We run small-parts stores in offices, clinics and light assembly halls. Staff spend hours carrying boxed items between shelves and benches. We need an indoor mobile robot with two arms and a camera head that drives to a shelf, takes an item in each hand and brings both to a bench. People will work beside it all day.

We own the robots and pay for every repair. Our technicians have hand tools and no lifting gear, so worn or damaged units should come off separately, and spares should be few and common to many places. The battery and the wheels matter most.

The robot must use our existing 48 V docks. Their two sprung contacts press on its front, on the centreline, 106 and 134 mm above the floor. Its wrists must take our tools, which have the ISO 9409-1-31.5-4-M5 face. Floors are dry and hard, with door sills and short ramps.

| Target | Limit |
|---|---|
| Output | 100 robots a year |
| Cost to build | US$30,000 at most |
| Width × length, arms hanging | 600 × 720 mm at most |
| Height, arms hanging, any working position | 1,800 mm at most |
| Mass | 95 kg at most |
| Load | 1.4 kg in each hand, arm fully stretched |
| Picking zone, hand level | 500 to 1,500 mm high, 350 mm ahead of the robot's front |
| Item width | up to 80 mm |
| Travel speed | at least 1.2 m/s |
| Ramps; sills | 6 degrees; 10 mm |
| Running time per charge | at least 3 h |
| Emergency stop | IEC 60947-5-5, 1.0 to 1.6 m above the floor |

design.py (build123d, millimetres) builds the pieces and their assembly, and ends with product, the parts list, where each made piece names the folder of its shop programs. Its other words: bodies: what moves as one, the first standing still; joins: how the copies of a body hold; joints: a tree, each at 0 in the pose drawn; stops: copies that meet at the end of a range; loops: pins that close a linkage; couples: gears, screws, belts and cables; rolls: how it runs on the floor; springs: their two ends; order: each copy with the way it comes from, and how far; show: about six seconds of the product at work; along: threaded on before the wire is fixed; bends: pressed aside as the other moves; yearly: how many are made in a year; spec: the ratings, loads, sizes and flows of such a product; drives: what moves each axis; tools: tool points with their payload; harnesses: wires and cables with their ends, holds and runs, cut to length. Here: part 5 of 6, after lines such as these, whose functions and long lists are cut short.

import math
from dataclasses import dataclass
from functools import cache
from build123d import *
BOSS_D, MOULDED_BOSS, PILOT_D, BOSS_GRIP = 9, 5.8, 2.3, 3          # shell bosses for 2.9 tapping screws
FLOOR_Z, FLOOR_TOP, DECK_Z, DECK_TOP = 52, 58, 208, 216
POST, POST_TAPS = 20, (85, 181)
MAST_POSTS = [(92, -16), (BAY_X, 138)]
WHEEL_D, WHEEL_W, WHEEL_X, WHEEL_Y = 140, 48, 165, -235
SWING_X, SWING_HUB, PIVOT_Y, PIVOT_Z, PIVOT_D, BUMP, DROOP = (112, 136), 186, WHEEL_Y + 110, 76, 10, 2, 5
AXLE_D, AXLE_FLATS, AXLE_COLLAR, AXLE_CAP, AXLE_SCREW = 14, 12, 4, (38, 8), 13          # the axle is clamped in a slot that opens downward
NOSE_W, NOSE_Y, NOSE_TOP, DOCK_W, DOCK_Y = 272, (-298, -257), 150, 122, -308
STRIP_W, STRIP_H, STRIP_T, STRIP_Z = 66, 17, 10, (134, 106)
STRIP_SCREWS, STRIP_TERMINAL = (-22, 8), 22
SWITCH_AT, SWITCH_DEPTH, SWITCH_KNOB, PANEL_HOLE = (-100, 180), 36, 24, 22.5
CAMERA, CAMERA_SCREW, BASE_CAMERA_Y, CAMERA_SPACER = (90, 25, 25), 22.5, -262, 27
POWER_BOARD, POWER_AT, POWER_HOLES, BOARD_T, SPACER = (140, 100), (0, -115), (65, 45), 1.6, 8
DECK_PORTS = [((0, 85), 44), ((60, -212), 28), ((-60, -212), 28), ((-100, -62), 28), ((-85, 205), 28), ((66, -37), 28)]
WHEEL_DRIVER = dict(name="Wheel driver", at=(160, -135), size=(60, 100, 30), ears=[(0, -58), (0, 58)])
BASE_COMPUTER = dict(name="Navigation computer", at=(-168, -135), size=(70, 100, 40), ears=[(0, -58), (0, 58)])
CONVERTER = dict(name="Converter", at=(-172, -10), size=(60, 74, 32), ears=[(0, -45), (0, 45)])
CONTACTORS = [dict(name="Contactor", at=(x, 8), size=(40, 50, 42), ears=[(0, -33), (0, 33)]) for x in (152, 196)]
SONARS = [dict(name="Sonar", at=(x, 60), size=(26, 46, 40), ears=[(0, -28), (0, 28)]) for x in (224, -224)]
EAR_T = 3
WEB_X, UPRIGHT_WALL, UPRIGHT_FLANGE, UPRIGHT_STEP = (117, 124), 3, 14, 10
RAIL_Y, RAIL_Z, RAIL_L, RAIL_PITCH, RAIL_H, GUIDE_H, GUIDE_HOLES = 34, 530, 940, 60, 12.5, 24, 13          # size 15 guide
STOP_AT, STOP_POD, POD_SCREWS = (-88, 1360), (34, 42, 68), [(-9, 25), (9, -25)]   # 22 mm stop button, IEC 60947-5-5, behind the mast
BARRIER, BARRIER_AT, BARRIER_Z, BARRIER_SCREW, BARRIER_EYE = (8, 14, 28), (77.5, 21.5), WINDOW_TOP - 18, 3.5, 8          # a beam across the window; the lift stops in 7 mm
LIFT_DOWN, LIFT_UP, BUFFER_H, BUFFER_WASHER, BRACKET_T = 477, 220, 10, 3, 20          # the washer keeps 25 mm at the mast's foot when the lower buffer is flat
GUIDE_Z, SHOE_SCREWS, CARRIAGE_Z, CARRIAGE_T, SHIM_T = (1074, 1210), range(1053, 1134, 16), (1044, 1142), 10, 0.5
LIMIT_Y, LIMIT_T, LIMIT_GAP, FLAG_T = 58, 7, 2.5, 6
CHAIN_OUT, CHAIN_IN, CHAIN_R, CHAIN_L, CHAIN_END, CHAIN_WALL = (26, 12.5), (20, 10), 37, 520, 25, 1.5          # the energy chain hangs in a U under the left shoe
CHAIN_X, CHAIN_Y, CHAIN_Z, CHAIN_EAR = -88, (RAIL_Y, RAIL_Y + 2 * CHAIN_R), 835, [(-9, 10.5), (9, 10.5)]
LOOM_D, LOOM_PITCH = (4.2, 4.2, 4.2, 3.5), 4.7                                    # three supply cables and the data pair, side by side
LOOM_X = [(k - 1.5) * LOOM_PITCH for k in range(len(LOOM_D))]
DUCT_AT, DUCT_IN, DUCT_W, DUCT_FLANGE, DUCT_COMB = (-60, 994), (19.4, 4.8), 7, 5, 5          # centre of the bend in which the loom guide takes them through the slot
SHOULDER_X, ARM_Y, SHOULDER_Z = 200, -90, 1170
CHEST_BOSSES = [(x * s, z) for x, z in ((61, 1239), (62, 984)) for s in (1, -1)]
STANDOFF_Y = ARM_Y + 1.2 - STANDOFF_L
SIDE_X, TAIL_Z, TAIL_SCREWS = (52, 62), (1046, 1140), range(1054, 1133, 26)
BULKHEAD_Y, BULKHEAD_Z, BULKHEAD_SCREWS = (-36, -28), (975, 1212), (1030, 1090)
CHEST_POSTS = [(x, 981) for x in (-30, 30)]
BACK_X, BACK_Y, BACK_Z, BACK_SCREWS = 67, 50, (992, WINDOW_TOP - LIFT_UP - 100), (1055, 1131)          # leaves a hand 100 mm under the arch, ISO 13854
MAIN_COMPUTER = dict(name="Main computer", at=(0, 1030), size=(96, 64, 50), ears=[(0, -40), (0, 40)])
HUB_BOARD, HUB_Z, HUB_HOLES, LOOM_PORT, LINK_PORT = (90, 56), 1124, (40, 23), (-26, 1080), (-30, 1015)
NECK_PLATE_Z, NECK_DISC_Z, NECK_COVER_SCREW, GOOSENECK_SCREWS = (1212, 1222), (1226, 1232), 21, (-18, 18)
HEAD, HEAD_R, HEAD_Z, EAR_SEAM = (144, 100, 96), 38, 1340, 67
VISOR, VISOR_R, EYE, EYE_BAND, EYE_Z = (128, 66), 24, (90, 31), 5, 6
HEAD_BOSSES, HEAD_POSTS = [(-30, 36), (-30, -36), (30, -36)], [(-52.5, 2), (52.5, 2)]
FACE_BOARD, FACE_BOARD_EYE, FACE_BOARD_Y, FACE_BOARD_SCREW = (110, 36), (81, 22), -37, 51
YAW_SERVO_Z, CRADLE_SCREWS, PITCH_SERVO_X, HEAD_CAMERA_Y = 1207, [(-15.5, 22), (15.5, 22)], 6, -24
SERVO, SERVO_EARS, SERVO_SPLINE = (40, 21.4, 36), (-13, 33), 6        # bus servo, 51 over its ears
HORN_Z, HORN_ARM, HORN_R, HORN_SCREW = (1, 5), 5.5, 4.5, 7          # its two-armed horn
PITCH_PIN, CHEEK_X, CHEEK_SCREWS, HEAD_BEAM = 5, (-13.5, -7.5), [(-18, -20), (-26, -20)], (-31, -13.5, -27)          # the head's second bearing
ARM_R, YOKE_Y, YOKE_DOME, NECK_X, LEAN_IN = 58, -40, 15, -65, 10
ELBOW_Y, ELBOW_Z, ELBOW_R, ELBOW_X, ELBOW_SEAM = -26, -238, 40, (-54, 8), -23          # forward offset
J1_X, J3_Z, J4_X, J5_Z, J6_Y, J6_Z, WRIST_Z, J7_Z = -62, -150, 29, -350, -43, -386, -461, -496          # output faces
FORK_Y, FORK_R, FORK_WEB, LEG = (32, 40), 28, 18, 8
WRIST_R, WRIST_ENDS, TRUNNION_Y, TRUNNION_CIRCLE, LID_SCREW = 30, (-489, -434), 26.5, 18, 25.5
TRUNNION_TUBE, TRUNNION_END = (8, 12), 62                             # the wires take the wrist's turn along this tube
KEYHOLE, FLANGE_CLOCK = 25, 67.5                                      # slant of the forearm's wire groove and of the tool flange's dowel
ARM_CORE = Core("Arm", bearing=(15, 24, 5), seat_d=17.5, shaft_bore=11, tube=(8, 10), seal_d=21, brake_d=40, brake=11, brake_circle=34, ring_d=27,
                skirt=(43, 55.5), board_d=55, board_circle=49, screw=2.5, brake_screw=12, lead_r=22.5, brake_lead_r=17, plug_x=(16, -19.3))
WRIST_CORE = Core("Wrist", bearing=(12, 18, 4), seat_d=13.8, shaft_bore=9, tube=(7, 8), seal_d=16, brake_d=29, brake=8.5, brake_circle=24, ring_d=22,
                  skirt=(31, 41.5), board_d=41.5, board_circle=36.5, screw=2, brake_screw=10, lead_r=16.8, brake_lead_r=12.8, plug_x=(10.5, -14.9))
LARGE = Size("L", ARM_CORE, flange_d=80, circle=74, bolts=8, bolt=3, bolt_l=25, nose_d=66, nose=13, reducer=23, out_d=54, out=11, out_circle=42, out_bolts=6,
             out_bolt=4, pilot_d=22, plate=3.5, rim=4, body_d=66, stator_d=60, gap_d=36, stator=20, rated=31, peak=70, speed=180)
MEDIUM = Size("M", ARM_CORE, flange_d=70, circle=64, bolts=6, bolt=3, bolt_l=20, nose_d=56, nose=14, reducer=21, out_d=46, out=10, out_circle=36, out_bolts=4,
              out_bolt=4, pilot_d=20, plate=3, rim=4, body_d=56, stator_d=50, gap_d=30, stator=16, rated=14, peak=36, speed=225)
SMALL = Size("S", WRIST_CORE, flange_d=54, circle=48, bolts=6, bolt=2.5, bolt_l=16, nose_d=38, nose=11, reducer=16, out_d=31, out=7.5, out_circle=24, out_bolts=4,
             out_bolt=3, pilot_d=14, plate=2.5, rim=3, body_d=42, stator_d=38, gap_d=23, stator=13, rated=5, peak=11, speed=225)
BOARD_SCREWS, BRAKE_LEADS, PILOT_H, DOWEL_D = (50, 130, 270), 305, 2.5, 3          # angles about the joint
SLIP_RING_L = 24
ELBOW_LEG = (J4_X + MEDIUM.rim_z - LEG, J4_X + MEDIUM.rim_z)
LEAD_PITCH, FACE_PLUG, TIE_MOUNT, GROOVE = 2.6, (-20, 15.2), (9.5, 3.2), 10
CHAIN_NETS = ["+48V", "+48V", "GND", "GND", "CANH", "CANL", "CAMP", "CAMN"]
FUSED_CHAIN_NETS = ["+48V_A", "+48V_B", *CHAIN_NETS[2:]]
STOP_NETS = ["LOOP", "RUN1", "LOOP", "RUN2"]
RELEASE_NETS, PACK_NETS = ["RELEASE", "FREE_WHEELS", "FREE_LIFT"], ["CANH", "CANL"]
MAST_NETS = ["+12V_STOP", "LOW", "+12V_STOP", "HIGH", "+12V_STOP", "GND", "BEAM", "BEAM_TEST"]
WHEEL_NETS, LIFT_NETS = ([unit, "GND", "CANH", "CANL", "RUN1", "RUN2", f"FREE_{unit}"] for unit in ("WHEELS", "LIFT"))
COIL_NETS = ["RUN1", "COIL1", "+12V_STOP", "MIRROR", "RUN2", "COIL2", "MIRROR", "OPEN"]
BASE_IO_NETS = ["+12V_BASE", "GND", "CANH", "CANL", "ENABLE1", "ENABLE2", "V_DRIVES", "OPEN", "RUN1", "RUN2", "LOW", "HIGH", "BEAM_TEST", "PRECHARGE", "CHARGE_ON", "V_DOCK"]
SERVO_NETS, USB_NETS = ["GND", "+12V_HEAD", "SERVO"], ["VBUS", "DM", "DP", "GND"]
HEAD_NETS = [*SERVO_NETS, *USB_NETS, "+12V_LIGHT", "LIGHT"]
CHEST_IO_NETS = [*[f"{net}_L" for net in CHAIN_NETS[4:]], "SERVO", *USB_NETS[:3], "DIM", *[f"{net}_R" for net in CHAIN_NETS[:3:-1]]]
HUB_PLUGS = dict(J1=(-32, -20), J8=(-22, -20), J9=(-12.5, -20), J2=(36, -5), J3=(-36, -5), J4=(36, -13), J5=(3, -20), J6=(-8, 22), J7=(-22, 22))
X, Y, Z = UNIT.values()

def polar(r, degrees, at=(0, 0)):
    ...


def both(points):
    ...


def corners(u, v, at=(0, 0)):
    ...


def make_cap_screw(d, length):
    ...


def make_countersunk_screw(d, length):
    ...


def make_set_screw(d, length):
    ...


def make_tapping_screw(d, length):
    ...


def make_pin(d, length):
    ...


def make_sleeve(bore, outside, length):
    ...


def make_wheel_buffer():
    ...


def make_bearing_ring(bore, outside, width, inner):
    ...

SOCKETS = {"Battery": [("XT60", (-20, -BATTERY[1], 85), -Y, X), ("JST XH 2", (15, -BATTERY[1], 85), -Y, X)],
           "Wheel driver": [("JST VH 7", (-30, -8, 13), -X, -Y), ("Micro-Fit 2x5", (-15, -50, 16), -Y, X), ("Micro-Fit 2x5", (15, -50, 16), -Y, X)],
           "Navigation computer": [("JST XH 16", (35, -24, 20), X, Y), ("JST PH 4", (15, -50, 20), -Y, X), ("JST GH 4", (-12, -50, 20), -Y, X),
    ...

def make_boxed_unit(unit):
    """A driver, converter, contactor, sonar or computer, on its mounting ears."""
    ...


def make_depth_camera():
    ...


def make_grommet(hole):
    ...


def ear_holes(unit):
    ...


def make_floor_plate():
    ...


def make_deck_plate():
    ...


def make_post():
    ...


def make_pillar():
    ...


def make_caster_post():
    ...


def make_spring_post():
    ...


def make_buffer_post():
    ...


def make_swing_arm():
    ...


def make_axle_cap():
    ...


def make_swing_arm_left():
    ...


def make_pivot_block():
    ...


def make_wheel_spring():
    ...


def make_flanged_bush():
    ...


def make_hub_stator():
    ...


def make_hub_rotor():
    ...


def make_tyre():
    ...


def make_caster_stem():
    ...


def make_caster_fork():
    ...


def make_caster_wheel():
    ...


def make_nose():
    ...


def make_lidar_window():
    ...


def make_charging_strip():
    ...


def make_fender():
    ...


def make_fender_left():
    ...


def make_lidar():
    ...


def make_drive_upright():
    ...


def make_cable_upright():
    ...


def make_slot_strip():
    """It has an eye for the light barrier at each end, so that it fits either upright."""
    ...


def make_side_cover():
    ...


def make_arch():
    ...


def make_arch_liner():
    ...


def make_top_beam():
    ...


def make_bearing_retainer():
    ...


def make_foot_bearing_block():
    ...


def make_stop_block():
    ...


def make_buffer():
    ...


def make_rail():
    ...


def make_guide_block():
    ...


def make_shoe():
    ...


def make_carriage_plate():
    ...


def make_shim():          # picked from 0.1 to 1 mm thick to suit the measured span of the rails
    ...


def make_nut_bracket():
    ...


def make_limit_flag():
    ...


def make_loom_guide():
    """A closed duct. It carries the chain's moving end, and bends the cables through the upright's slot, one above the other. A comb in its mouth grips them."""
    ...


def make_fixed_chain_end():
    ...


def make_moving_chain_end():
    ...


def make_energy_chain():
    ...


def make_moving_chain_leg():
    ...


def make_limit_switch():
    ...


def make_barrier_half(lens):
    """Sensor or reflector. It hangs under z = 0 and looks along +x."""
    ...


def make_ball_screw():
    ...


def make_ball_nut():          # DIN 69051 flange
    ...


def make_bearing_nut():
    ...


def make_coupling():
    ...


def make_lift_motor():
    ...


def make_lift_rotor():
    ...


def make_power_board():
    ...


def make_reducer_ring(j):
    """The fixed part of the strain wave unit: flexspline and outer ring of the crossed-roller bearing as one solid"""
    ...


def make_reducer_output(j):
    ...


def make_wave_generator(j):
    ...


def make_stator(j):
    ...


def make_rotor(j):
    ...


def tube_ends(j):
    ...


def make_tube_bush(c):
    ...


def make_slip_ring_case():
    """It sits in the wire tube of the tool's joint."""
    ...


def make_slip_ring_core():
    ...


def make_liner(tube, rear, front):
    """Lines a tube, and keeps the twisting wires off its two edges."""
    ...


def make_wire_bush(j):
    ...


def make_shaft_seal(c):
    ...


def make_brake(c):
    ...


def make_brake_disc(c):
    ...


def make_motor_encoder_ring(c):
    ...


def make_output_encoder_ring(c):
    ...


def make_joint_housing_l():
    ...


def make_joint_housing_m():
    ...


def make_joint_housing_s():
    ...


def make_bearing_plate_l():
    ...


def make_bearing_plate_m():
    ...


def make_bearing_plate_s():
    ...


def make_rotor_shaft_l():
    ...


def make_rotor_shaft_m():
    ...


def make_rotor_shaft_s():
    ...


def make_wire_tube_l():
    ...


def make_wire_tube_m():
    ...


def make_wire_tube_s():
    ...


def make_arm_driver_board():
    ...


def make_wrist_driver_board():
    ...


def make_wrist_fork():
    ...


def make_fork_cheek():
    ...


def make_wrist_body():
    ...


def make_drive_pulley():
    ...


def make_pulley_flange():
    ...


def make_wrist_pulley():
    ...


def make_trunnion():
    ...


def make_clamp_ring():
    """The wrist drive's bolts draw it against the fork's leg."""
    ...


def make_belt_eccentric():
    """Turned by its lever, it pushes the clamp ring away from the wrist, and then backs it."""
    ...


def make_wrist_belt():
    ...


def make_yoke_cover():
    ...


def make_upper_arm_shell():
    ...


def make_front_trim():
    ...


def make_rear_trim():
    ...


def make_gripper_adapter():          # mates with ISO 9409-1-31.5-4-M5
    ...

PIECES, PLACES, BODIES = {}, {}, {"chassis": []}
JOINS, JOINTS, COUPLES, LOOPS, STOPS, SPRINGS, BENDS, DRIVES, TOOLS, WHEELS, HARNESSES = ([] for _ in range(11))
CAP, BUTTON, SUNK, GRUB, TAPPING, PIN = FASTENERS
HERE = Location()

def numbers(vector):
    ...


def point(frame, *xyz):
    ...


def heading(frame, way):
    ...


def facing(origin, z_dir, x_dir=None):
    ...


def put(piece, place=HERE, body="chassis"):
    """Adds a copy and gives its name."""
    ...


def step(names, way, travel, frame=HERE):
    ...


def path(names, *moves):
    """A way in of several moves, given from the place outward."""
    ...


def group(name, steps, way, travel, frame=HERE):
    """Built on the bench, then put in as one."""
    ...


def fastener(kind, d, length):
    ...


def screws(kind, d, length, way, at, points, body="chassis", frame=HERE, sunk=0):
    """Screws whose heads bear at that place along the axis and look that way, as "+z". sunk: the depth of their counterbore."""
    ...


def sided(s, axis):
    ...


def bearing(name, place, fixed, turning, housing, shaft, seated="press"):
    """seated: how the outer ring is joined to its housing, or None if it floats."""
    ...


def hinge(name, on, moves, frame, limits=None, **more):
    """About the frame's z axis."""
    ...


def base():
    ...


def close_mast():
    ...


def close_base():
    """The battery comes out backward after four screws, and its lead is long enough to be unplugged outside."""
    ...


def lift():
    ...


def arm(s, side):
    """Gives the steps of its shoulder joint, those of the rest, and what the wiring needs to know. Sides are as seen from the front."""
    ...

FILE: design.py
def chest(mounts, on_top):
    mid, board = sum(BULKHEAD_Y) / 2, facing((0, BULKHEAD_Y[0], HUB_Z), -Y, X)
    sides = [put("Side plate", Pos(x, 0, 0), "chest") for x in (0, -sum(SIDE_X))]
    frame = [{"put": [put("Bulkhead", HERE, "chest")]}, step(put("Main computer", facing((0, BULKHEAD_Y[0], MAIN_COMPUTER["at"][1]), -Y, X), "chest"), -Y, 20),
             screws(CAP, 4, 10, "-y", BULKHEAD_Y[0] - EAR_T, ear_holes(MAIN_COMPUTER), "chest"),
             step([put("Board spacer", board * Pos(*at, 0), "chest") for at in corners(*HUB_HOLES)], -Y, 10), step(put("Hub board", board * Pos(0, 0, SPACER), "chest"), -Y, 20),
             screws(CAP, 3, 16, "+z", SPACER + BOARD_T, corners(*HUB_HOLES), "chest", board),
             *[s for way, plate in zip((1, -1), sides)
               for s in (step(plate, way * X, 20), screws(CAP, 4, 20, sided(way, "x"), way * SIDE_X[1], [(mid, z) for z in BULKHEAD_SCREWS], "chest"))],
             *mounts, step(put("Chest rear", HERE, "chest"), Y, 130), screws(CAP, 3, 10, "+y", BULKHEAD_Y[1] + 4, CHEST_POSTS, "chest"), *on_top]
    return [*group("chest", frame, -Y, 60), screws(CAP, 5, 20, "+y", RAIL_Y + CARRIAGE_T / 2, both([(sum(SIDE_X) / 2, z) for z in TAIL_SCREWS]), "chest")]


def head():
    axis, centre = Pos(0, ARM_Y, 0), Pos(0, ARM_Y, HEAD_Z)
    yaw_at, pitch_at = axis * facing((0, 0, YAW_SERVO_Z), Z, Y), centre * facing((PITCH_SERVO_X, 0, 0), -X, Z)
    yaw, pitch = ((put("Head servo", at, on), put("Head servo output", at, "neck")) for at, on in ((yaw_at, "chest"), (pitch_at, "head")))
    plate, spindle, gooseneck = put("Neck plate", axis, "chest"), put("Neck spindle", axis, "neck"), put("Gooseneck", axis, "neck")
    rings = bearing("Neck bearing", axis * Pos(0, 0, NECK_PLATE_Z[1] - 7), "chest", "neck", plate, spindle)
    front, visor, light, lens_hood, window, gasket = (put(piece, centre, "head") for piece in ("Head front", "Visor", "Light ring", "Lens hood", "Eye window", "Lens gasket"))
    cheek, bush = put("Head cheek", centre, "head"), put("Head bush", centre * facing((CHEEK_X[0], 0, 0), X), "head")
    pivot = put(fastener(PIN, PITCH_PIN, 14), centre * facing((CHEEK_X[0], 0, 0), X), "neck")
    JOINS.extend([[visor, front, "glue"], [light, visor, "glue"], [lens_hood, light, "glue"], [window, lens_hood, "glue"], [gasket, lens_hood, "glue"],
                  [bush, cheek, "glue"], [pivot, gooseneck, "press"]])
    hinge("head yaw", "chest", "neck", yaw_at, [-80, 80])
    hinge("head pitch", "neck", "head", centre * facing((0, 0, 0), X), [-60, 60])
    DRIVES.extend({"joint": name, "by": list(servo), "rated": 1, "peak": 2, "speed": 18} for name, servo in (("head yaw", yaw), ("head pitch", pitch)))
    ears = [(x, 0) for x in SERVO_EARS]
    neck = [{"put": [plate]}, step(rings, Z, 12), step(put("Servo cradle", axis, "chest"), -Z, 10), screws(CAP, 3, 10, "-z", NECK_PLATE_Z[0] - 4, CRADLE_SCREWS, "chest", axis),
            step(yaw, -Z, 20), screws(TAPPING, 2.9, 9.5, "-z", -9, ears, "chest", yaw_at)]
    works = [{"put": [put("Head frame", centre, "head")]}, path(pitch, 6.3 * X, 22 * Z, 7 * X, 50 * Z), screws(TAPPING, 2.9, 9.5, "-z", -9, ears, "head", pitch_at),
             step(put("Depth camera", centre * Pos(0, HEAD_CAMERA_Y, EYE_Z), "head"), Z, 40),
             screws(CAP, 3, 10, "-z", EYE_Z - CAMERA[2] / 2 - 4, both([(CAMERA_SCREW, HEAD_CAMERA_Y)]), "head", centre),
             step(put("Face board", centre * facing((0, FACE_BOARD_Y, EYE_Z), -Y, X), "head"), -Y, 10),
             screws(TAPPING, 2.9, 9.5, "-y", FACE_BOARD_Y - BOARD_T, both([(FACE_BOARD_SCREW, EYE_Z)]), "head", centre)]
    in_chest = [*group("neck", neck, Z, 60), screws(CAP, 4, 16, "+z", NECK_PLATE_Z[1] - 4, both([(12, sum(BULKHEAD_Y) / 2)]), "chest", sunk=4)]
    return in_chest, [
            *group("neck post", [{"put": [spindle]}, step(gooseneck, Z, 10), step(pivot, -X, 10),
                                 screws(CAP, 4, 12, "-z", NECK_DISC_Z[0] + 2, [(0, y) for y in GOOSENECK_SCREWS], "neck", axis)], Z, 25),
            screws(CAP, 3, 20, "+z", NECK_DISC_Z[1] - 4, both([(HORN_SCREW, 0)]), "neck", axis, 4),
            step(put("Neck cover", axis, "neck"), Z, 140), screws(CAP, 3, 10, "+z", NECK_DISC_Z[1] + 4, both([(NECK_COVER_SCREW, 0)]), "neck", axis),
            *group("head", works, X, 6), screws(CAP, 3, 8, "-x", -4, both([(HORN_SCREW, 0)]), "neck", centre),
            *group("head cheek", [{"put": [cheek]}, step(bush, -X, 10)], -X, 7), screws(TAPPING, 2.9, 13, "-x", CHEEK_X[0], CHEEK_SCREWS, "head", centre),
            path(put("Head rear", centre, "head"), 6 * Y, 3 * Z, 90 * Y),
            screws(TAPPING, 2.9, 13, "+y", 8, HEAD_POSTS, "head", centre, 42),
            {"group": "face", "steps": [{"put": [front]}, step(visor, -Y, 30), step(light, -Y, 10), step(lens_hood, -Y, 15), step(window, -Y, 10), step(gasket, Y, 45)]},
            path("@face", -5 * Y, 3 * Z, -55 * Y),
            screws(TAPPING, 2.9, 9.5, "+y", BOSS_GRIP, HEAD_BOSSES, "head", centre, 42)]


def chest_covers():
    front = [{"put": [put("Chest front", HERE, "chest")]}, step([put("Standoff", facing((x, STANDOFF_Y, z), Y), "chest") for x, z in CHEST_BOSSES], Y, 80)]
    return [*group("chest front", front, -Y, 100), screws(CAP, 3, 10, "+y", ARM_Y + BOSS_GRIP, CHEST_BOSSES, "chest", sunk=80),
            step(put("Carriage cover", HERE, "chest"), Y, 150), screws(CAP, 3, 10, "+y", RAIL_Y + CARRIAGE_T / 2 + 4, [(0, z) for z in BACK_SCREWS], "chest")]


ORDER = [*base(), *lift()]
(right_mount, right_steps, RIGHT_ARM), (left_mount, left_steps, LEFT_ARM) = arm(1, "right"), arm(-1, "left")
neck_steps, head_steps = head()
ORDER += [*chest(right_mount + left_mount + neck_steps, head_steps), *right_steps, *left_steps, *chest_covers(), *close_mast(), *close_base()]


# =====================================================================================================================
# Wiring
#   PACK      48 V, 15 A fuse   battery
#   SWITCHED  48 V              isolator; feeds the converter (4 A), the contactors and the brake release switch (1 A).
#                               The charging strips feed it through diodes, a transistor switch that closes only on the dock and opens with the stop, and a fuse (7 A).
#   DRIVES    48 V              two contactors in series, each coil on its own contact of the stop button; the second channel also opens the precharge:
#                               wheel driver (10 A; it cannot feed back after a stop), lift servo (8 A), arms (8 A, then 4 A each, and 1 A a wire behind each wrist board).
#                               When it falls, the springs apply the arms' brakes. Both channels also go to the safe torque off of wheels and lift, which brake at once.
#   +12V      12 V, 10 A        converter: light barrier, stop button, coils and limit switches (1 A), navigation computer and its sensors (3 A), main computer (5 A),
#                               and behind that fuse head servos (2 A) and light (0.25 A), which go off with the arms
#   LOOP      12 V              feeds both contacts of the stop button while the beam under the arch is clear; the computer tests it before each start
#   Each joint's motor, brake and two encoders hang on its own driver board; the seven boards, the gripper and the wrist camera on the arm's chain.
#   An arm's drives share 190 W without end, on two wires and contacts a pole; its slow fuse passes twice that for the second that a move at full speed lasts.
#   Hub motors with their encoders and brakes: wheel driver. Lidars, sonars, base camera, limit switches, stop state and mirror contacts: navigation computer.
#   Head camera and servos: main computer. One screened pair runs unbroken from computer to computer.
# =====================================================================================================================
COLOURS = {"GND": "black", **{f"+12V{branch}": "orange" for branch in ("", "_BASE", "_STOP", "_HEAD", "_LIGHT")},
           "CANH": "yellow", "CANL": "green", "CAMP": "white", "CAMN": "blue", "LINKP": "white", "LINKN": "blue", "DP": "green", "DM": "white",
           "U": "yellow", "V": "green", "W": "blue", "SERVO": "yellow", "LIGHT": "violet", "BRAKE": "brown", "BRAKE+": "pink", "BRAKE-": "violet",
           "RUN1": "brown", "RUN2": "white", "COIL1": "violet", "COIL2": "violet", "MIRROR": "grey", "OPEN": "blue", "ENABLE1": "grey", "ENABLE2": "grey",
           "LOW": "violet", "HIGH": "pink", "A": "white", "B": "grey", "INDEX": "brown", "TX": "white", "RX": "grey", "ECHO1": "white", "ECHO2": "white",
           "LOOP": "orange", "BEAM": "white", "BEAM_TEST": "grey", "FREE_WHEELS": "violet", "FREE_LIFT": "pink"}
PAIR_D = {"0.05": 1.3, "0.14": 2}          # a twisted pair without a jacket: its diameter, by its section


def where(copy):
    piece, number = copy.rsplit("-", 1)
    return PLACES[piece][int(number) - 1]


def copy_at(piece, spot):
    return next(f"{piece}-{k}" for k, place in enumerate(PLACES[piece], 1) if place.position == Vector(spot))


def follow_up(steps, copy, new):
    """Puts a step right after the one that places this copy."""
    for k, s in enumerate(steps):
        if copy in s.get("put", ()):
            return steps.insert(k + 1, new)
        follow_up(s.get("steps", []), copy, new)


def end(copy, by, at, out, row=X, frame=None, **more):
    frame = where(copy) if frame is None else frame
    return {"on": copy, "by": by, "at": point(frame, *at), "out": numbers(heading(frame, out)), "row": numbers(heading(frame, row)), **more}


def plug(copy, socket=0, **more):
    return end(copy, *SOCKETS[copy.rsplit("-", 1)[0]][socket], **more)


def header(board, ref, **more):
    return {"board": board, "ref": ref, **more}


def hold(at, along, frame=HERE, **how):
    return {**how, "at": point(frame, *at), "along": numbers(heading(frame, Vector(along).normalized()))}


def tie(owner, at, normal, along, bundle, frame=HERE, after=None):
    """Sticks a tie mount on the owner's face, and ties a bundle of that diameter to it."""
    mount = put("Tie mount", frame * facing(at, normal, along), next(body for body, copies in BODIES.items() if owner in copies))
    JOINS.append([mount, owner, "glue"])
    follow_up(ORDER, after or owner, step(mount, normal, 8, frame))
    return hold(Vector(at) + normal * (TIE_MOUNT[1] + bundle / 2), along, frame, tie=mount)


def cores(a, b, nets, sizes, amps, first=1):
    """Pin to pin. The last of the sizes and currents holds for the remaining wires."""
    pick = lambda values, k: values[min(k, len(values) - 1)]
    return [[net, f"{a}.{first + k}", f"{b}.{k + 1}", f"{pick(sizes, k)} {COLOURS.get(net.split('>')[-1], 'red')}", pick(amps, k)] for k, net in enumerate(nets) if net]


def jacketed(wires, kind, d):
    """The same connections as the cores of one cable."""
    (a, _), (b, _) = (pin.split(".") for pin in wires[0][1:3])
    return [{"kind": kind, "d": d, "from": a, "to": b,
             "cores": [[net, p.split(".")[1], q.split(".")[1], f"{wire.split()[-1]} {wire.rsplit(' ', 1)[0]}", amps] for net, p, q, wire, amps in wires]}]


def paired(wires, *nets):
    """Makes a twisted pair of each of these nets' wires and the wire after it."""
    for net in nets:
        k = next(k for k, wire in enumerate(wires) if isinstance(wire, list) and wire[0].split(">")[-1] == net)
        section = wires[k][3].split()[0]
        wires = jacketed(wires[k:k + 2], f"2x{section} twisted pair robot cable", PAIR_D[section]) + wires[:k] + wires[k + 2:]
    return wires


def harness(name, after, ends, holds, runs, wires, frame=HERE, cover=None):
    """Points along the runs are given in the frame."""
    laid = [{**({"cover": cover} if cover else {}), **(run if isinstance(run, dict) else {"via": run})} for run in runs]
    for run in laid:
        run["via"] = [point(frame, *v) if isinstance(v, tuple) else v for v in run["via"]]
    HARNESSES.append({"name": name, "after": after, "ends": ends, "holds": holds, "runs": laid,
                      "wires": [w for w in wires if isinstance(w, list)], "cables": [w for w in wires if isinstance(w, dict)]})


def lead(name, after, a, b, via, nets, sizes, amps, frame=HERE, cable=None, pairs=(), cover=None, **holds):
    """A harness with two ends. cable: its kind and diameter, unless the wires are loose. pairs: the first net of each twisted pair."""
    wires = paired(cores("a", "b", nets, sizes, amps), *pairs)
    harness(name, after, {"a": a, "b": b}, holds, [["a", *via, "b"]], jacketed(wires, *cable) if cable else wires, frame, cover)


def wire_base():
    board, deck, computer, driver = "Power board-1", "Deck plate-1", "Navigation computer-1", "Wheel driver-1"
    on_deck = lambda x, y, along, bundle: tie(deck, (x, y, DECK_TOP), Z, along, bundle)
    heavy, drive, signal, thin = ["AWG16 silicone"], ["AWG18 silicone"] * 2 + ["AWG22 silicone"], ["AWG26"], ["0.14 mm2"]
    harness("Battery lead", board, {"a": header(board, "J1"), "b": plug("Battery-1"), "c": header(board, "J14"), "d": plug("Battery-1", 1)},
            {"t": on_deck(6, 25, Y, 6.7), "y": hold((0, -25, 190), -Y)},
            [["a", 145, (0, -62, 274), (2, -35, 250), (6, -10, 226), "t", 200, (6, 62, 226), (4, 86, 208), (0, 60, 188), "y", 110, (-6, -62, 180), (-18, -62, 148), "b"],
             ["c", 245, (14, -160, 262), (26, -130, 276), (24, -70, 268), (14, -20, 230), "t"], ["y", 115, (6, -58, 180), (14, -56, 148), "d"]],
            cores("a", "b", ["GND", "PACK"], ["AWG14 silicone"], [12]) + paired(cores("c", "d", PACK_NETS, thin, [0.05]), "CANH"))
    lead("Switch lead", board, header(board, "J2", keyed="length"), end("Main switch-1", "screw", (0, 0, -SWITCH_DEPTH), -Z, pitch=8),
         [135, (37, -62, 266), (36, -35, 245), (35, -10, 224), "t", 185, (35, 110, 223), (10, 160, 223), "u", 205, (-58, 176, 230), (-80, 198, 222), (-86, 208, 190), (-90, 225, 165)],
         ["FUSED", "SWITCHED"], heavy, [12], t=on_deck(35, 25, Y, 5), u=on_deck(-25, 165, -X, 5))
    lead("Contactor lead 1", board, header(board, "J3", keyed="length"), plug("Contactor-1", keyed="length"), [130, (58, -73, 264), (95, -62, 262), (135, -50, 251)],
         ["SWITCHED", "BETWEEN"], heavy, [10])
    lead("Contactor lead 2", board, header(board, "J13", keyed="length"), plug("Contactor-2", keyed="length"), [180, (66, -90, 268), (115, -78, 266), (176, -56, 253)],
         ["BETWEEN", "DRIVES"], heavy, [10])
    harness("Coil lead", board, {"a": header(board, "J10"), **{f"k{k}": plug(f"Contactor-{k}", 1, keyed="length") for k in (1, 2)}}, {"t": on_deck(112, -56, X, 6.8)},
            [["a", 200, (-18, -112, 256), (40, -104, 258), (80, -70, 230), "t"], ["t", 78, (148, -52, 228), "k1"], ["t", 120, (150, -62, 224), (194, -50, 231), "k2"]],
            [jacketed(cores("a", to, COIL_NETS[pin - 1:pin + 3], thin, [0.25, 0.25, 0.01], pin), "4x0.14 cable", 3.9)[0] for to, pin in (("k1", 1), ("k2", 5))])
    lead("Converter lead", board, header(board, "J4"), plug("Converter-1"), [140, (-66, -103, 258), (-95, -60, 244), (-120, -31, 231)], ["CONVERTER", "GND", "+12V"],
         ["AWG18 silicone"], [1.5, 4, 5.5])
    lead("Wheel supply", board, header(board, "J5", keyed="length"), plug(driver), [100, (63, -146, 260), (88, -145, 248), (106, -143, 231)], WHEEL_NETS, drive, [5, 5, 0.05, 0.05, 0.05, 0.05, 0.5])
    lead("Lift supply", board, header(board, "J6", keyed="length"), plug("Lift motor-1"),
         [265, (38, -135, 270), (48, -100, 280), (62, -48, 270), (66, -37, 235), (66, -37, 200), "t", 105, (80, -6, 112), (94, 22, 98)],
         LIFT_NETS, drive, [4, 4, 0.05, 0.05, 0.05, 0.05, 0.2], cover="ties", t=tie(copy_at("Post", (*MAST_POSTS[0], 0)), (MAST_POSTS[0][0] - POST / 2, MAST_POSTS[0][1], 150), -X, -Z, 6))
    for s, side, socket, over in ((1, "Right", 1, [(72, -226, 234), "u", 76, (136, -232, 229)]), (-1, "Left", 2, [(-45, -218, 234), (0, -235, 224), "u", 178, (100, -250, 224), (160, -238, 230)])):
        lead(f"{side} wheel cable", board, end(f"Hub motor stator-{socket}", "lead", (SWING_X[0] - WHEEL_X - AXLE_COLLAR, 0, 0), -X, Y, pitch=1), plug(driver, socket, keyed="length"),
             [264 if s > 0 else 314, (s * 72, WHEEL_Y, 78), (s * 62, -222, 125), (s * 60, -212, 205), *over],
             ["U", "V", "W", "+5V", "GND", "A", "B", "INDEX", "BRAKE+", "BRAKE-"], ["0.5 mm2"] * 3 + thin, [4, 4, 4, 0.2], cable=("10x0.5 motor cable", 5.8),
             u=on_deck(*((104, -239) if s > 0 else (40, -238)), X, 5.8))
    lead("Lidar lead", board, plug("Lidar-1"), plug(computer, 1, keyed="length"), [175, (-8, -205, 147), (-45, -206, 180), (-55, -206, 215), (-72, -204, 232), "t", 70, (-140, -208, 230)],
         ["+12V", "GND", "TX", "RX"], thin, [0.2], cable=("4x0.14 cable", 3.9), t=on_deck(-105, -205, -X, 3.9))
    lead("Rear lidar lead", board, plug(computer, 4, keyed="length"), plug("Lidar-2"),
         [195, (-105, -115, 230), (-82, -80, 220), (-40, -30, 220), "t", 115, "u", 220, (-36, 165, 234), (-58, 180, 256), (-55, 150, 278), (-20, 150, 283), (0, 185, 285)],
         ["+12V", "GND", "TX", "RX"], thin, [0.2], cable=("4x0.14 cable", 3.9), t=on_deck(-31, 13, Y, 3.9), u=on_deck(-31, 127, Y, 3.9))
    under_deck = lambda x, along: tie(deck, (x, -50, DECK_Z), -Z, along, 3.5)
    harness("Sonar leads", board, {"a": plug(computer, 5), "s1": plug("Sonar-1"), "s2": plug("Sonar-2")},
            {"y": hold((*DECK_PORTS[3][0], 198), -Z), "left": under_deck(-150, -X), "middle": under_deck(-30, X), "right": under_deck(150, X)},
            [["a", 80, (-114, -96, 235), (-102, -72, 226), "y"], ["y", 70, (-115, -58, 184), "left", 150, (-176, -30, 198), (-178, 40, 189), "s2"],
             ["y", 90, (-85, -58, 184), "middle", 181, "right", 150, (176, -30, 198), (178, 40, 189), "s1"]],
            [jacketed(cores("a", f"s{k}", ["+12V", "GND", f"ECHO{k}"], thin, [0.03], 3 * k - 2), "3x0.14 cable", 3.5)[0] for k in (1, 2)])
    lead("Base camera lead", board, plug("Depth camera-1"), plug(computer, 2), [98, (-44, -230, 251), (-75, -234, 230), "t", 110, (-165, -228, 228)],
         USB_NETS, ["0.08 mm2"], [0.4], cable=("4x0.08 USB cable", 3.3), t=on_deck(-105, -238, -X, 3.3))
    lead("Computer lead", board, header(board, "J8"), plug(computer), [119, (-48, -156, 256), (-90, -158, 246), (-115, -159, 237)], BASE_IO_NETS,
         ["AWG22"] * 2 + thin * 2 + signal, [1.9, 1.9, 0.05], pairs=("CANH",))
    strip = lambda k: end(copy_at("Cap screw M4x10", stud := (STRIP_TERMINAL, NOSE_Y[0] + 3, STRIP_Z[k])), "ring M4", stud, X, Y, HERE)
    harness("Charging lead", board, {"a": header(board, "J11"), "plus": strip(0), "minus": strip(1)},
            {"t": on_deck(30, -180, X, 4), "y": hold((60, -262, 120), -Y)},
            [["a", 175, (-36, -98, 262), (-30, -150, 262), (0, -178, 228), "t", 175, (50, -190, 228), (54, -207, 212), (50, -225, 140), "y"],
             ["y", 55, (54, -286, 130), "plus"], ["y", 55, (54, -286, 110), "minus"]],
            [["DOCK", "a.1", "plus.1", "AWG18 silicone red", 5], ["GND", "a.2", "minus.1", "AWG18 silicone black", 5]])

def wire_mast():
    """Both bundles rise on the web of the left upright, behind the limit switches and beside the energy chain."""
    board, hub, thin, bundle = "Power board-1", "Hub board-1", ["0.14 mm2"], 9.8
    on_deck = lambda x: tie("Deck plate-1", (x, 25, DECK_TOP), Z, Y, bundle)
    taped = lambda y, z, d=bundle: hold((d / 2 - WEB_X[0], y, z), Z, by="tape", on="Cable upright-1")
    switch = lambda k: end(f"Limit switch-{k}", "lead", (-LIMIT_T / 2, 0, -13), -Z, Y)
    control = lambda piece: end(f"{piece}-1", "screw", (0, 0, -38), -Z, Y, pitch=3)
    harness("Mast switches", "@carriage", {**{k: header(board, ref, after=board) for k, ref in zip("abc", ("J12", "J9", "J15"))}, "low": switch(1), "high": switch(2),
                                            "stop": control("Stop button"), "release": control("Release switch"), "beam": end("Barrier sensor-1", "lead", (0, BARRIER[1] / 2, -7), Y, pitch=0.5)},
            {"t": on_deck(-46), **{f"h{k}": taped(LIMIT_Y + 12, 380 + 160 * k) for k in range(6)}, "top": taped(LIMIT_Y + 12, STOP_AT[1] - 70, 6.6),
             "arch": taped(LIMIT_Y + 12, 1405, 3.9), "foot": taped(LIMIT_Y, 470, 3.5)},
            [["a", 120, (-44, -62, 250), (-46, -25, 230), "t"], {"via": ["t", 220, (-50, 58, 234), (-72, 74, 252), (-102, 72, 290), "h0"], "cover": "ties"},
             ["h0", *[v for k in range(1, 6) for v in (161, f"h{k}")], 111, "top", 116, "arch", 110, (-102, 72, 1446), (-82, 60, 1463), "beam"],
             ["b", 125, (-22, -62, 252), (-40, -25, 234), "t"], ["c", 140, (-59, -76, 256), (-54, -30, 236), "t"],
             ["h0", 95, "foot", 73, "low"], ["h5", 75, "high"], ["h5", 150, (-104, 78, 1245), (-90, 104, 1282), "release"],
             ["top", 160, (-98, 88, 1315), (-84, 76, 1342), (-86, 100, 1360), "stop"]],
            [*[jacketed(cores("a", to, MAST_NETS[pin - 1:pin + 1], thin, [0.01], pin), "2x0.14 sensor cable", 3.5)[0] for to, pin in (("low", 1), ("high", 3))],
             *jacketed(cores("a", "beam", MAST_NETS[4:], thin, [0.03], 5), "4x0.14 cable", 3.9), *jacketed(cores("b", "stop", STOP_NETS, thin, [0.3]), "4x0.14 cable", 3.9),
             *jacketed(cores("c", "release", RELEASE_NETS, thin, [0.5]), "3x0.14 cable", 3.5)])
    # From the head of the riser each cable goes by itself: over to the fixed end, through the chain, and round the loom guide into the chest.
    riser, (centre_x, centre_z) = LIMIT_Y + 24, DUCT_AT
    holds = {"t": on_deck(-16), **{f"r{k}": taped(riser, 380 + 160 * k) for k in range(4)}}
    runs = [["a", 210, (8, -128, 268), (-12, -95, 272), (-16, -25, 232), "t"], {"via": ["t", 255, (-26, 70, 236), (-65, 98, 252), (-102, 92, 295), "r0"], "cover": "ties"},
            ["r0", *[v for k in (1, 2, 3) for v in (161, f"r{k}")]], ["c", 225, (-100, -128, 230), (-76, -85, 220), (-30, -35, 220), "t"]]
    ends = {"a": header(board, "J7", after=board), "c": plug("Navigation computer-1", 3, after=board), "e4": plug("Main computer-1", 2, fitted_in_place=True)}
    branches = [("J1", 105, 88, 140), ("J8", 100, 97, 145), ("J9", 110, 105, 155), (None, 125, 84, None)]          # socket, and the free lengths to the chain, to the chest and inside it
    for k, (dx, (ref, before, after, inside)) in enumerate(zip(LOOM_X, branches), 1):
        x, z = CHAIN_X + dx, centre_z + centre_x - CHAIN_X - dx
        holds[f"fixed{k}"] = hold((x, CHAIN_Y[1], CHAIN_Z + CHAIN_END / 2), -Z, by="Fixed chain end-1")
        holds[f"moving{k}"] = hold((x, CHAIN_Y[0], centre_z - CHAIN_END / 2), -Z, by="Moving chain end-1")
        holds[f"comb{k}"] = hold((centre_x + DUCT_COMB / 2, RAIL_Y, z), X, by="Loom guide-1")
        bend = [round(math.pi / 2 * (centre_x - x) + (CHAIN_END + DUCT_COMB) / 2, 1), *[(u, RAIL_Y, v) for u, v in (polar(centre_x - x, angle, DUCT_AT) for angle in (160, 135, 110))]]
        if ref:
            port = HUB_PLUGS[ref][0] - 4
            ends[f"e{k}"], holds[f"u{k}"] = header(hub, ref, fitted_in_place=True, keyed="length"), tie("Bulkhead-1", (port, BULKHEAD_Y[1], 1056), Y, Z, LOOM_D[0])
            onward = [(port - 4, 20, z + 1), (port, -8, z + 6), f"u{k}"]
            runs.append([f"u{k}", inside, (port, -36, 1080), (port + 2, -68, 1074), (port + 5, -86, 1090), (port + 6, -70, 1104), f"e{k}"])
        else:
            onward = [(LINK_PORT[0] - 8, 25, z), (LINK_PORT[0], 0, z), f"e{k}"]
        runs += [["r3", before, ((x - 112) / 2, (riser + CHAIN_Y[1]) / 2, CHAIN_Z + 50 + 4 * k), f"fixed{k}"],
                 {"via": [f"fixed{k}", CHAIN_L + CHAIN_END, f"moving{k}"], "chain": True},
                 {"via": [f"moving{k}", *bend, f"comb{k}"], "in": "Loom guide-1"}, [f"comb{k}", after, *onward]]
    supplies = [[[net, f"a.{pin}", f"e{k}.{n}", f"0.5 mm2 {COLOURS.get(net.split('>')[-1], 'red')}", amps] for n, (net, pin) in enumerate(((plus, pins[0]), ("GND", pins[1])), 1)]
                for k, plus, pins, amps in ((1, "+48V", (1, 3), 4), (2, "+48V", (2, 4), 4), (3, "+12V_CHEST>+12V", (5, 6), 3.5))]
    harness("Mast loom", "@chest", ends, holds, runs, [*[jacketed(pair, "2x0.5 FEP chain cable", LOOM_D[0])[0] for pair in supplies],
                                                       *jacketed(cores("c", "e4", ["LINKP", "LINKN"], ["0.08 mm2"], [0.05]), "2x0.08 screened twisted pair chain cable, 100 ohm", LOOM_D[3])])


def wire_chest():
    hub, computer, fine, neck = "Hub board-1", "Main computer-1", ["AWG26 PTFE"], Pos(0, ARM_Y, 0)
    lead("Computer supply", hub, header(hub, "J4"), plug(computer), [60, (38, -68, 1104)], ["+12V", "GND"], ["AWG22"], [2.1])
    lead("Computer data", hub, header(hub, "J5"), plug(computer, 1), [50, (14, -66, 1097)], CHEST_IO_NETS, ["0.05 mm2"], [0.05] * 5 + [0.4, 0.05],
         pairs=("CANH_L", "CAMP_L", "DM", "CAMN_R", "CANL_R"))
    lead("Neck servo lead", "@neck", header(hub, "J7"), plug("Head servo-1"), [100, (-20, -80, 1150), (-12, -112, 1162), (-3, -114, 1177)], SERVO_NETS, fine, [0.6, 0.6, 0.01])
    harness("Head loom", "@head", {"a": header(hub, "J6", fitted_in_place=True), "servo": plug("Head servo-2"), "camera": plug("Depth camera-2"), "light": header("Face board-1", "J1")},
            {"t": tie("Servo cradle-1", (-8, -18, 1206.5), -Y, Z, 2.8, neck), "u": hold((-5.5, 26, 1284), (0, 1, 0.8), neck, tie="Gooseneck-1"),
             "v": hold((-5.5, 22, 1329), (0, -1, 0.55), neck, tie="Gooseneck-1"), "y": hold((-24, 3, HEAD_Z), -X, neck)},
            [["a", 130, (2, 10, 1146), (-2, -28, 1156), (-12, -32, 1184), "t", 125, (-8, -36, 1226), (-9, -30, 1252), (-8, -6, 1262), "u", 65, (-6, 41, 1302), (-6, 38, 1320), "v",
              38, (-11, 9, 1337), "y"],
             ["y", 24, (-34, 2, 1345), "camera"], ["y", 75, (-36, 8, 1350), (-28, 0, 1364), (-20, -18, 1363), "light"],
             ["y", 135, (-35, 0, 1331), (-25, -16, 1315), (-12, -24, 1309), (14, -24, 1309), (27, -14, 1313), (33, -2, 1319), "servo"]],
            cores("a", "servo", SERVO_NETS, fine, [0.6, 0.6, 0.01]) + paired(cores("a", "camera", USB_NETS, ["0.05 mm2"], [0.4], 4), "DM", "VBUS")
            + paired(cores("a", "light", HEAD_NETS[7:], ["0.05 mm2"], [0.1], 8), "+12V_LIGHT"), neck)


def wire_arm(side, sign, frame, joints, tool, links):
    name, mirror_x = side.capitalize(), lambda via: [(sign * v[0], *v[1:]) if isinstance(v, tuple) else v for v in via]
    for k, joint in enumerate(joints, 1):
        j, c, f, board = joint["size"], joint["size"].core, joint["frame"], joint["board"]
        down, spot = numbers(heading(f, Z)), polar(c.brake_lead_r, BRAKE_LEADS)
        lead(f"{name} motor {k}", board, end(joint["stator"], "lead", (0, c.lead_r, j.stator_z), -Z, pitch=LEAD_PITCH), header(board, "J3", out=down), [j.stator_z - j.board_z],
             ["U", "V", "W"], *((["AWG20 PTFE"], [3.4]) if c is ARM_CORE else (["AWG24 PTFE"], [0.8])))
        lead(f"{name} brake {k}", board, end(joint["brake"], "lead", (*spot, j.rings_z), -Z, Vector(polar(1, BRAKE_LEADS - 90)), f, pitch=2), header(board, "J4", out=down),
             [j.rings_z - j.board_z], ["+48V", "BRAKE"], ["AWG28 PTFE"], [0.07])
    groove = polar(34, KEYHOLE - 90, (ELBOW_Y, ELBOW_Z))
    # From the board before, through that joint's hollow shaft and along the link, to each joint's board. The wires are held at both ends of the shaft, so no turn reaches a crimp.
    # All eight are fine-stranded. The pairs are twisted up to the shaft, and lie loose in its steel tube, which screens them: 2,500 degrees a metre, and up to 3,600 in the wrist.
    ways = [([70, (-166, 18, -44), (-160, 2, -42), (-146, 0, -35)], {}),
            ([120, (-128, 0, 0), (-62, 0, 0), (-49, 4, 0), "t", 36, (-43, 34, 0), (-33, 38, 0)], {"t": tie(links["shoulder"], (sign * (J1_X + 10), 22, 0), sign * X, Y, 3.1, frame)}),
            ([130, (0, 26, 0), (0, -40, 0), (0, -49, -6), "t", 66, (0, -49, -60), (0, -43, -74), (0, -33, -78.5)], {"t": tie(links["upper"], (0, YOKE_Y - 6, -38), -Y, -Z, 3, frame)}),
            ([120, (0, 0, -90), (0, 0, -154), (-4, 0, -167), "t", 58, (-22, -15, -196), (-34, -17, -198), (-41, -24, -203)],
             {"t": tie(links["elbow"], (sign * ELBOW_LEG[0], -8, -186), -sign * X, Vector(0, -0.5, -1), 3.1, frame, links["elbow_screw"])}),
            ([118, (-30, ELBOW_Y, ELBOW_Z), (28, ELBOW_Y, ELBOW_Z), (35.5, -24, -243), "t", 40, (32, -4, -286), (24, -1.5, -290)],
             {"t": tie(links["forearm"], (sign * (J4_X + 3), *groove), sign * X, Vector(0, *polar(1, KEYHOLE - 90)), 2.8, frame)}),
            ([90, (0, 0, -298), (0, 0, -351), (5, 0, -360), "t", 34, (16, 12, -360), (7, 16, -360.5)],
             {"t": hold((sign * 14, 3.5, J5_Z - LEG - 1.4), (sign, 1, 0), frame, by="glue", on=links["fork"], after=f"@{side} fork")}),
            ([65, (0, 24, -386), (0, 34, -390), (0, 44, -406), "t", 105, (0, 54, -442), (0, 66, -453), (0, 62, -461), (0, 30, -461), (0, 24, -456), "u", 19, (0, 24, -438)],
             {"t": tie(links["cheek"], (0, FORK_Y[1], -425), Y, -Z, 2.6, frame), "u": hold((2.2, 25, -446), Z, frame, by="glue", on=links["wrist"], after=links["wrist"])})]
    starts = [header("Hub board-1", "J2" if sign > 0 else "J3", keyed="length"), *[header(joint["board"], "J2", fitted_in_place=True, keyed="length") for joint in joints]]
    afters = [f"@{side} shoulder mount", f"@{side} shoulder roll", f"@{side} upper arm", links["elbow_screw"], f"@{side} forearm", f"@{side} wrist drive", links["liner"]]
    for k, (joint, (via, holds)) in enumerate(zip(joints, ways)):
        before = FUSED_CHAIN_NETS if k > 4 else CHAIN_NETS if k else [net if net == "GND" else f"{net}_{name[0]}" for net in CHAIN_NETS]
        nets = [net if net == source else f"{source}>{net}" for source, net in zip(before, CHAIN_NETS)]
        if k:
            j = joints[k - 1]["size"]
            staked = hold((-j.core.tube[1] / 2 - 2.5, 0, j.board_z - BOARD_T - 2.2), X, joints[k - 1]["frame"], by="glue", on=joints[k - 1]["board"])
            via, holds = [5.4 if j.core is ARM_CORE else 3.8, "s", *via], {**holds, "s": staked}
        lead(f"{name} chain {k + 1}", afters[k], starts[k], header(joint["board"], "J1", keyed="length", **({"after": "@" + joint["name"]} if k == 3 else {})), mirror_x(via), nets,
             ["AWG26 silicone" if k < 4 else "AWG26 flex" if k == 4 else "AWG28 flex"] * 4 + ["AWG30 flex twisted pair"], [(2, 2, 2, 1.6, 1, 0.8, 0.5)[k]] * 4 + [0.05], frame, **holds)
    (case, core), rear = joints[-1]["lining"], tube_ends(SMALL)[0]
    sizes, amps = ["AWG28 PTFE"] * 4 + ["0.05 mm2"] * 4, [0.25] * 4 + [0.05] * 4
    lead(f"{name} slip ring lead", core, starts[-1], end(core, "lead", (0, 0, rear + 5), -Z, Y, pitch=0.4),
         [15, (0, -2, 68)], FUSED_CHAIN_NETS, sizes, amps, tool["frame"], pairs=("CAMP", "CANH"))
    tool_wires = [[net, f"a.{pin}", f"{unit}.{k}", f"{sizes[pin - 1]} {COLOURS.get(net, 'red')}", amps[pin - 1]]
                  for unit, pins in (("motor", (1, 3, 5, 6)), ("camera", (2, 4, 7, 8))) for k, pin in enumerate(pins, 1) for net in [FUSED_CHAIN_NETS[pin - 1]]]
    harness(f"{name} gripper lead", tool["group"], {"a": end(case, "lead", (0, 0, rear + SLIP_RING_L), Z, pitch=0.4),
                                                    "motor": plug(tool["motor"], fitted_in_place=True, keyed="length"), "camera": plug(tool["camera"], fitted_in_place=True, keyed="length")},
            {"y": hold((0, 0, -6), -Z, tool["frame"])},
            [["a", 50, "y"], ["y", 42, (4, 4, -16), (10, -1, -18), (3, -6, -19), "motor"], ["y", 50, (-4, -2, -16), (-10, 3, -20), (-3, 9, -22), "camera"]],
            paired(tool_wires, "CAMP", "CANH"), tool["frame"])


wire_base()
wire_mast()
wire_chest()
wire_arm(**RIGHT_ARM)
wire_arm(**LEFT_ARM)


def copies(name, piece):
    return [place * piece for place in PLACES[name]]


if __name__ == "__main__":
    assembly = Compound(children=[
        *copies("Floor plate", make_floor_plate()),  # Floor plate
        *copies("Swing arm", make_swing_arm()),  # Swing arm
        *copies("Pivot bush", make_flanged_bush()),  # Pivot bush
        *copies("Hub motor stator", make_hub_stator()),  # Hub motor stator
        *copies("Hub motor rotor", make_hub_rotor()),  # Hub motor rotor
        *copies("Tyre", make_tyre()),  # Tyre
        *copies("Axle cap", make_axle_cap()),  # Axle cap
        *copies("Pivot block", make_pivot_block()),  # Pivot block
        *copies("Pin 10x100", make_pin(10, 100)),  # Pin 10x100
        *copies("Wheel spring", make_wheel_spring()),  # Wheel spring
        *copies("Spring post", make_spring_post()),  # Spring post
        *copies("Buffer post", make_buffer_post()),  # Buffer post
        *copies("Wheel buffer", make_wheel_buffer()),  # Wheel buffer
        *copies("Caster post", make_caster_post()),  # Caster post
        *copies("Caster stem", make_caster_stem()),  # Caster stem
        *copies("Caster fork", make_caster_fork()),  # Caster fork
        *copies("Caster wheel", make_caster_wheel()),  # Caster wheel
        *copies("Cap screw M6x16", make_cap_screw(6, 16)),  # Cap screw M6x16
        *copies("Set screw M5x8", make_set_screw(5, 8)),  # Set screw M5x8
        *copies("Cap screw M10x25", make_cap_screw(10, 25)),  # Cap screw M10x25
        *copies("Swing arm left", make_swing_arm_left()),  # Swing arm left
        *copies("Post", make_post()),  # Post
        *copies("Lift motor", make_lift_motor()),  # Lift motor
        *copies("Lift motor rotor", make_lift_rotor()),  # Lift motor rotor
        *copies("Coupling", make_coupling()),  # Coupling
        *copies("Deck plate", make_deck_plate()),  # Deck plate
        *copies("Cap screw M5x14", make_cap_screw(5, 14)),  # Cap screw M5x14
        *copies("Cap screw M4x12", make_cap_screw(4, 12)),  # Cap screw M4x12
        *copies("Large grommet", make_grommet(DECK_PORTS[0][1])),  # Large grommet
        *copies("Small grommet", make_grommet(DECK_PORTS[1][1])),  # Small grommet
        *copies("Camera spacer", make_sleeve(3.2, 8, CAMERA_SPACER)),  # Camera spacer
        *copies("Depth camera", make_depth_camera()),  # Depth camera
        *copies("Cap screw M3x40", make_cap_screw(3, 40)),  # Cap screw M3x40
        *copies("Sonar", make_boxed_unit(SONARS[0])),  # Sonar
        *copies("Cap screw M4x10", make_cap_screw(4, 10)),  # Cap screw M4x10
        *copies("Pillar", make_pillar()),  # Pillar
        *copies("Cap screw M4x16", make_cap_screw(4, 16)),  # Cap screw M4x16
        *copies("Drive upright", make_drive_upright()),  # Drive upright
        *copies("Foot bearing block", make_foot_bearing_block()),  # Foot bearing block
        *copies("Countersunk screw M5x16", make_countersunk_screw(5, 16)),  # Countersunk screw M5x16
        *copies("Stop block", make_stop_block()),  # Stop block
        *copies("Buffer washer", make_sleeve(4.3, 15, BUFFER_WASHER)),  # Buffer washer
        *copies("Buffer", make_buffer()),  # Buffer
        *copies("Rail", make_rail()),  # Rail
        *copies("Cap screw M4x14", make_cap_screw(4, 14)),  # Cap screw M4x14
        *copies("Slot strip", make_slot_strip()),  # Slot strip
        *copies("Countersunk screw M3x8", make_countersunk_screw(3, 8)),  # Countersunk screw M3x8
        *copies("Cap screw M6x25", make_cap_screw(6, 25)),  # Cap screw M6x25
        *copies("Cable upright", make_cable_upright()),  # Cable upright
        *copies("Limit switch", make_limit_switch()),  # Limit switch
        *copies("Fixed chain end", make_fixed_chain_end()),  # Fixed chain end
        *copies("Countersunk screw M3x12", make_countersunk_screw(3, 12)),  # Countersunk screw M3x12
        *copies("Nose", make_nose()),  # Nose
        *copies("Lidar window", make_lidar_window()),  # Lidar window
        *copies("Charging strip", make_charging_strip()),  # Charging strip
        *copies("Terminal sleeve", make_sleeve(4.3, 8, 5)),  # Terminal sleeve
        *copies("Fender", make_fender()),  # Fender
        *copies("Fender left", make_fender_left()),  # Fender left
        *copies("Tapping screw 2.9x13", make_tapping_screw(2.9, 13)),  # Tapping screw 2.9x13
        *copies("Lidar", make_lidar()),  # Lidar
        *copies("Wheel driver", make_boxed_unit(WHEEL_DRIVER)),  # Wheel driver
        *copies("Navigation computer", make_boxed_unit(BASE_COMPUTER)),  # Navigation computer
        *copies("Converter", make_boxed_unit(CONVERTER)),  # Converter
        *copies("Contactor", make_boxed_unit(CONTACTORS[0])),  # Contactor
        *copies("Board spacer", make_sleeve(3.2, 6, SPACER)),  # Board spacer
        *copies("Power board", make_power_board()),  # Power board
        *copies("Cap screw M3x16", make_cap_screw(3, 16)),  # Cap screw M3x16
        *copies("Shim", make_shim()),  # Shim
        *copies("Shoe", make_shoe()),  # Shoe
        *copies("Guide block", make_guide_block()),  # Guide block
        *copies("Ball screw", make_ball_screw()),  # Ball screw
        *copies("Ball nut", make_ball_nut()),  # Ball nut
        *copies("Foot bearing inner ring", make_bearing_ring(10, 26, 8, inner=True)),  # Foot bearing inner ring
        *copies("Foot bearing outer ring", make_bearing_ring(10, 26, 8, inner=False)),  # Foot bearing outer ring
        *copies("Carriage plate", make_carriage_plate()),  # Carriage plate
        *copies("Nut bracket", make_nut_bracket()),  # Nut bracket
        *copies("Limit flag", make_limit_flag()),  # Limit flag
        *copies("Loom guide", make_loom_guide()),  # Loom guide
        *copies("Cap screw M5x20", make_cap_screw(5, 20)),  # Cap screw M5x20
        *copies("Cap screw M5x16", make_cap_screw(5, 16)),  # Cap screw M5x16
        *copies("Moving chain end", make_moving_chain_end()),  # Moving chain end
        *copies("Arch liner", make_arch_liner()),  # Arch liner
        *copies("Top beam", make_top_beam()),  # Top beam
        *copies("Barrier sensor", make_barrier_half(lens=6)),  # Barrier sensor
        *copies("Barrier reflector", make_barrier_half(lens=10)),  # Barrier reflector
        *copies("Thrust bearing inner ring", make_bearing_ring(12, 28, 8, inner=True)),  # Thrust bearing inner ring
        *copies("Thrust bearing outer ring", make_bearing_ring(12, 28, 8, inner=False)),  # Thrust bearing outer ring
        *copies("Energy chain", make_energy_chain()),  # Energy chain
        *copies("Moving chain leg", make_moving_chain_leg()),  # Moving chain leg
        *copies("Cap screw M5x30", make_cap_screw(5, 30)),  # Cap screw M5x30
        *copies("Bearing retainer", make_bearing_retainer()),  # Bearing retainer
        *copies("Bearing nut", make_bearing_nut()),  # Bearing nut
        *copies("Arch", make_arch()),  # Arch
        *copies("Side cover", make_side_cover()),  # Side cover
        *copies("Countersunk screw M4x12", make_countersunk_screw(4, 12)),  # Countersunk screw M4x12
        *copies("Joint housing L", make_joint_housing_l()),  # Joint housing L
        *copies("Stator L", make_stator(LARGE)),  # Stator L
        *copies("Bearing plate L", make_bearing_plate_l()),  # Bearing plate L
        *copies("Rotor shaft L", make_rotor_shaft_l()),  # Rotor shaft L
        *copies("Rotor L", make_rotor(LARGE)),  # Rotor L
        *copies("Arm rotor bearing inner ring", make_bearing_ring(*ARM_CORE.bearing, inner=True)),  # Arm rotor bearing inner ring
        *copies("Arm rotor bearing outer ring", make_bearing_ring(*ARM_CORE.bearing, inner=False)),  # Arm rotor bearing outer ring
        *copies("Arm shaft seal", make_shaft_seal(ARM_CORE)),  # Arm shaft seal
        *copies("Arm brake", make_brake(ARM_CORE)),  # Arm brake
        *copies("Arm brake disc", make_brake_disc(ARM_CORE)),  # Arm brake disc
        *copies("Reducer flexspline L", make_reducer_ring(LARGE)),  # Reducer flexspline L
        *copies("Reducer output L", make_reducer_output(LARGE)),  # Reducer output L
        *copies("Wave generator L", make_wave_generator(LARGE)),  # Wave generator L
        *copies("Wire tube L", make_wire_tube_l()),  # Wire tube L
        *copies("Pin 3x8", make_pin(3, 8)),  # Pin 3x8
        *copies("Arm motor encoder ring", make_motor_encoder_ring(ARM_CORE)),  # Arm motor encoder ring
        *copies("Arm output encoder ring", make_output_encoder_ring(ARM_CORE)),  # Arm output encoder ring
        *copies("Arm driver board", make_arm_driver_board()),  # Arm driver board
        *copies("Arm tube bush", make_tube_bush(ARM_CORE)),  # Arm tube bush
        *copies("Wire bush L", make_wire_bush(LARGE)),  # Wire bush L
        *copies("Cap screw M2.5x12", make_cap_screw(2.5, 12)),  # Cap screw M2.5x12
        *copies("Cap screw M2x10", make_cap_screw(2, 10)),  # Cap screw M2x10
        *copies("Cap screw M2.5x6", make_cap_screw(2.5, 6)),  # Cap screw M2.5x6
        *copies("Joint housing M", make_joint_housing_m()),  # Joint housing M
        *copies("Stator M", make_stator(MEDIUM)),  # Stator M
        *copies("Bearing plate M", make_bearing_plate_m()),  # Bearing plate M
        *copies("Rotor shaft M", make_rotor_shaft_m()),  # Rotor shaft M
        *copies("Rotor M", make_rotor(MEDIUM)),  # Rotor M
        *copies("Reducer flexspline M", make_reducer_ring(MEDIUM)),  # Reducer flexspline M
        *copies("Reducer output M", make_reducer_output(MEDIUM)),  # Reducer output M
        *copies("Wave generator M", make_wave_generator(MEDIUM)),  # Wave generator M
        *copies("Wire tube M", make_wire_tube_m()),  # Wire tube M
        *copies("Wire bush M", make_wire_bush(MEDIUM)),  # Wire bush M
        *copies("Joint housing S", make_joint_housing_s()),  # Joint housing S
        *copies("Stator S", make_stator(SMALL)),  # Stator S
        *copies("Bearing plate S", make_bearing_plate_s()),  # Bearing plate S
        *copies("Rotor shaft S", make_rotor_shaft_s()),  # Rotor shaft S
        *copies("Rotor S", make_rotor(SMALL)),  # Rotor S
        *copies("Wrist rotor bearing inner ring", make_bearing_ring(*WRIST_CORE.bearing, inner=True)),  # Wrist rotor bearing inner ring
        *copies("Wrist rotor bearing outer ring", make_bearing_ring(*WRIST_CORE.bearing, inner=False)),  # Wrist rotor bearing outer ring
        *copies("Wrist shaft seal", make_shaft_seal(WRIST_CORE)),  # Wrist shaft seal
        *copies("Wrist brake", make_brake(WRIST_CORE)),  # Wrist brake
        *copies("Wrist brake disc", make_brake_disc(WRIST_CORE)),  # Wrist brake disc
        *copies("Reducer flexspline S", make_reducer_ring(SMALL)),  # Reducer flexspline S
        *copies("Reducer output S", make_reducer_output(SMALL)),  # Reducer output S
        *copies("Wave generator S", make_wave_generator(SMALL)),  # Wave generator S
        *copies("Wire tube S", make_wire_tube_s()),  # Wire tube S
        *copies("Wrist motor encoder ring", make_motor_encoder_ring(WRIST_CORE)),  # Wrist motor encoder ring
        *copies("Wrist output encoder ring", make_output_encoder_ring(WRIST_CORE)),  # Wrist output encoder ring
        *copies("Wrist driver board", make_wrist_driver_board()),  # Wrist driver board
        *copies("Wrist tube bush", make_tube_bush(WRIST_CORE)),  # Wrist tube bush
        *copies("Wire bush S", make_wire_bush(SMALL)),  # Wire bush S
        *copies("Cap screw M2x8", make_cap_screw(2, 8)),  # Cap screw M2x8
        *copies("Cap screw M2x6", make_cap_screw(2, 6)),  # Cap screw M2x6
        *copies("Slip ring case", make_slip_ring_case()),  # Slip ring case
        *copies("Slip ring core", make_slip_ring_core()),  # Slip ring core
        *copies("Wrist fork", make_wrist_fork()),  # Wrist fork
        *copies("Fork cheek", make_fork_cheek()),  # Fork cheek
        *copies("Wrist body", make_wrist_body()),  # Wrist body
        *copies("Drive pulley", make_drive_pulley()),  # Drive pulley
        *copies("Wrist pulley", make_wrist_pulley()),  # Wrist pulley
        *copies("Wrist belt", make_wrist_belt()),  # Wrist belt
        *copies("Trunnion", make_trunnion()),  # Trunnion
        *copies("Wrist bearing inner ring", make_bearing_ring(25, 37, 7, inner=True)),  # Wrist bearing inner ring
        *copies("Wrist bearing outer ring", make_bearing_ring(25, 37, 7, inner=False)),  # Wrist bearing outer ring
        *copies("Trunnion bush", make_liner(TRUNNION_TUBE, 0, TRUNNION_END - TRUNNION_Y - 0.3)),  # Trunnion bush
        *copies("Pulley flange", make_pulley_flange()),  # Pulley flange
        *copies("Clamp ring", make_clamp_ring()),  # Clamp ring
        *copies("Belt eccentric", make_belt_eccentric()),  # Belt eccentric
        *copies("Upper arm shell", make_upper_arm_shell()),  # Upper arm shell
        *copies("Rear trim", make_rear_trim()),  # Rear trim
        *copies("Yoke cover", make_yoke_cover()),  # Yoke cover
        *copies("Front trim", make_front_trim()),  # Front trim
        *copies("Gripper adapter", make_gripper_adapter()),  # Gripper adapter
        *copies("Pin 5x12", make_pin(5, 12)),  # Pin 5x12
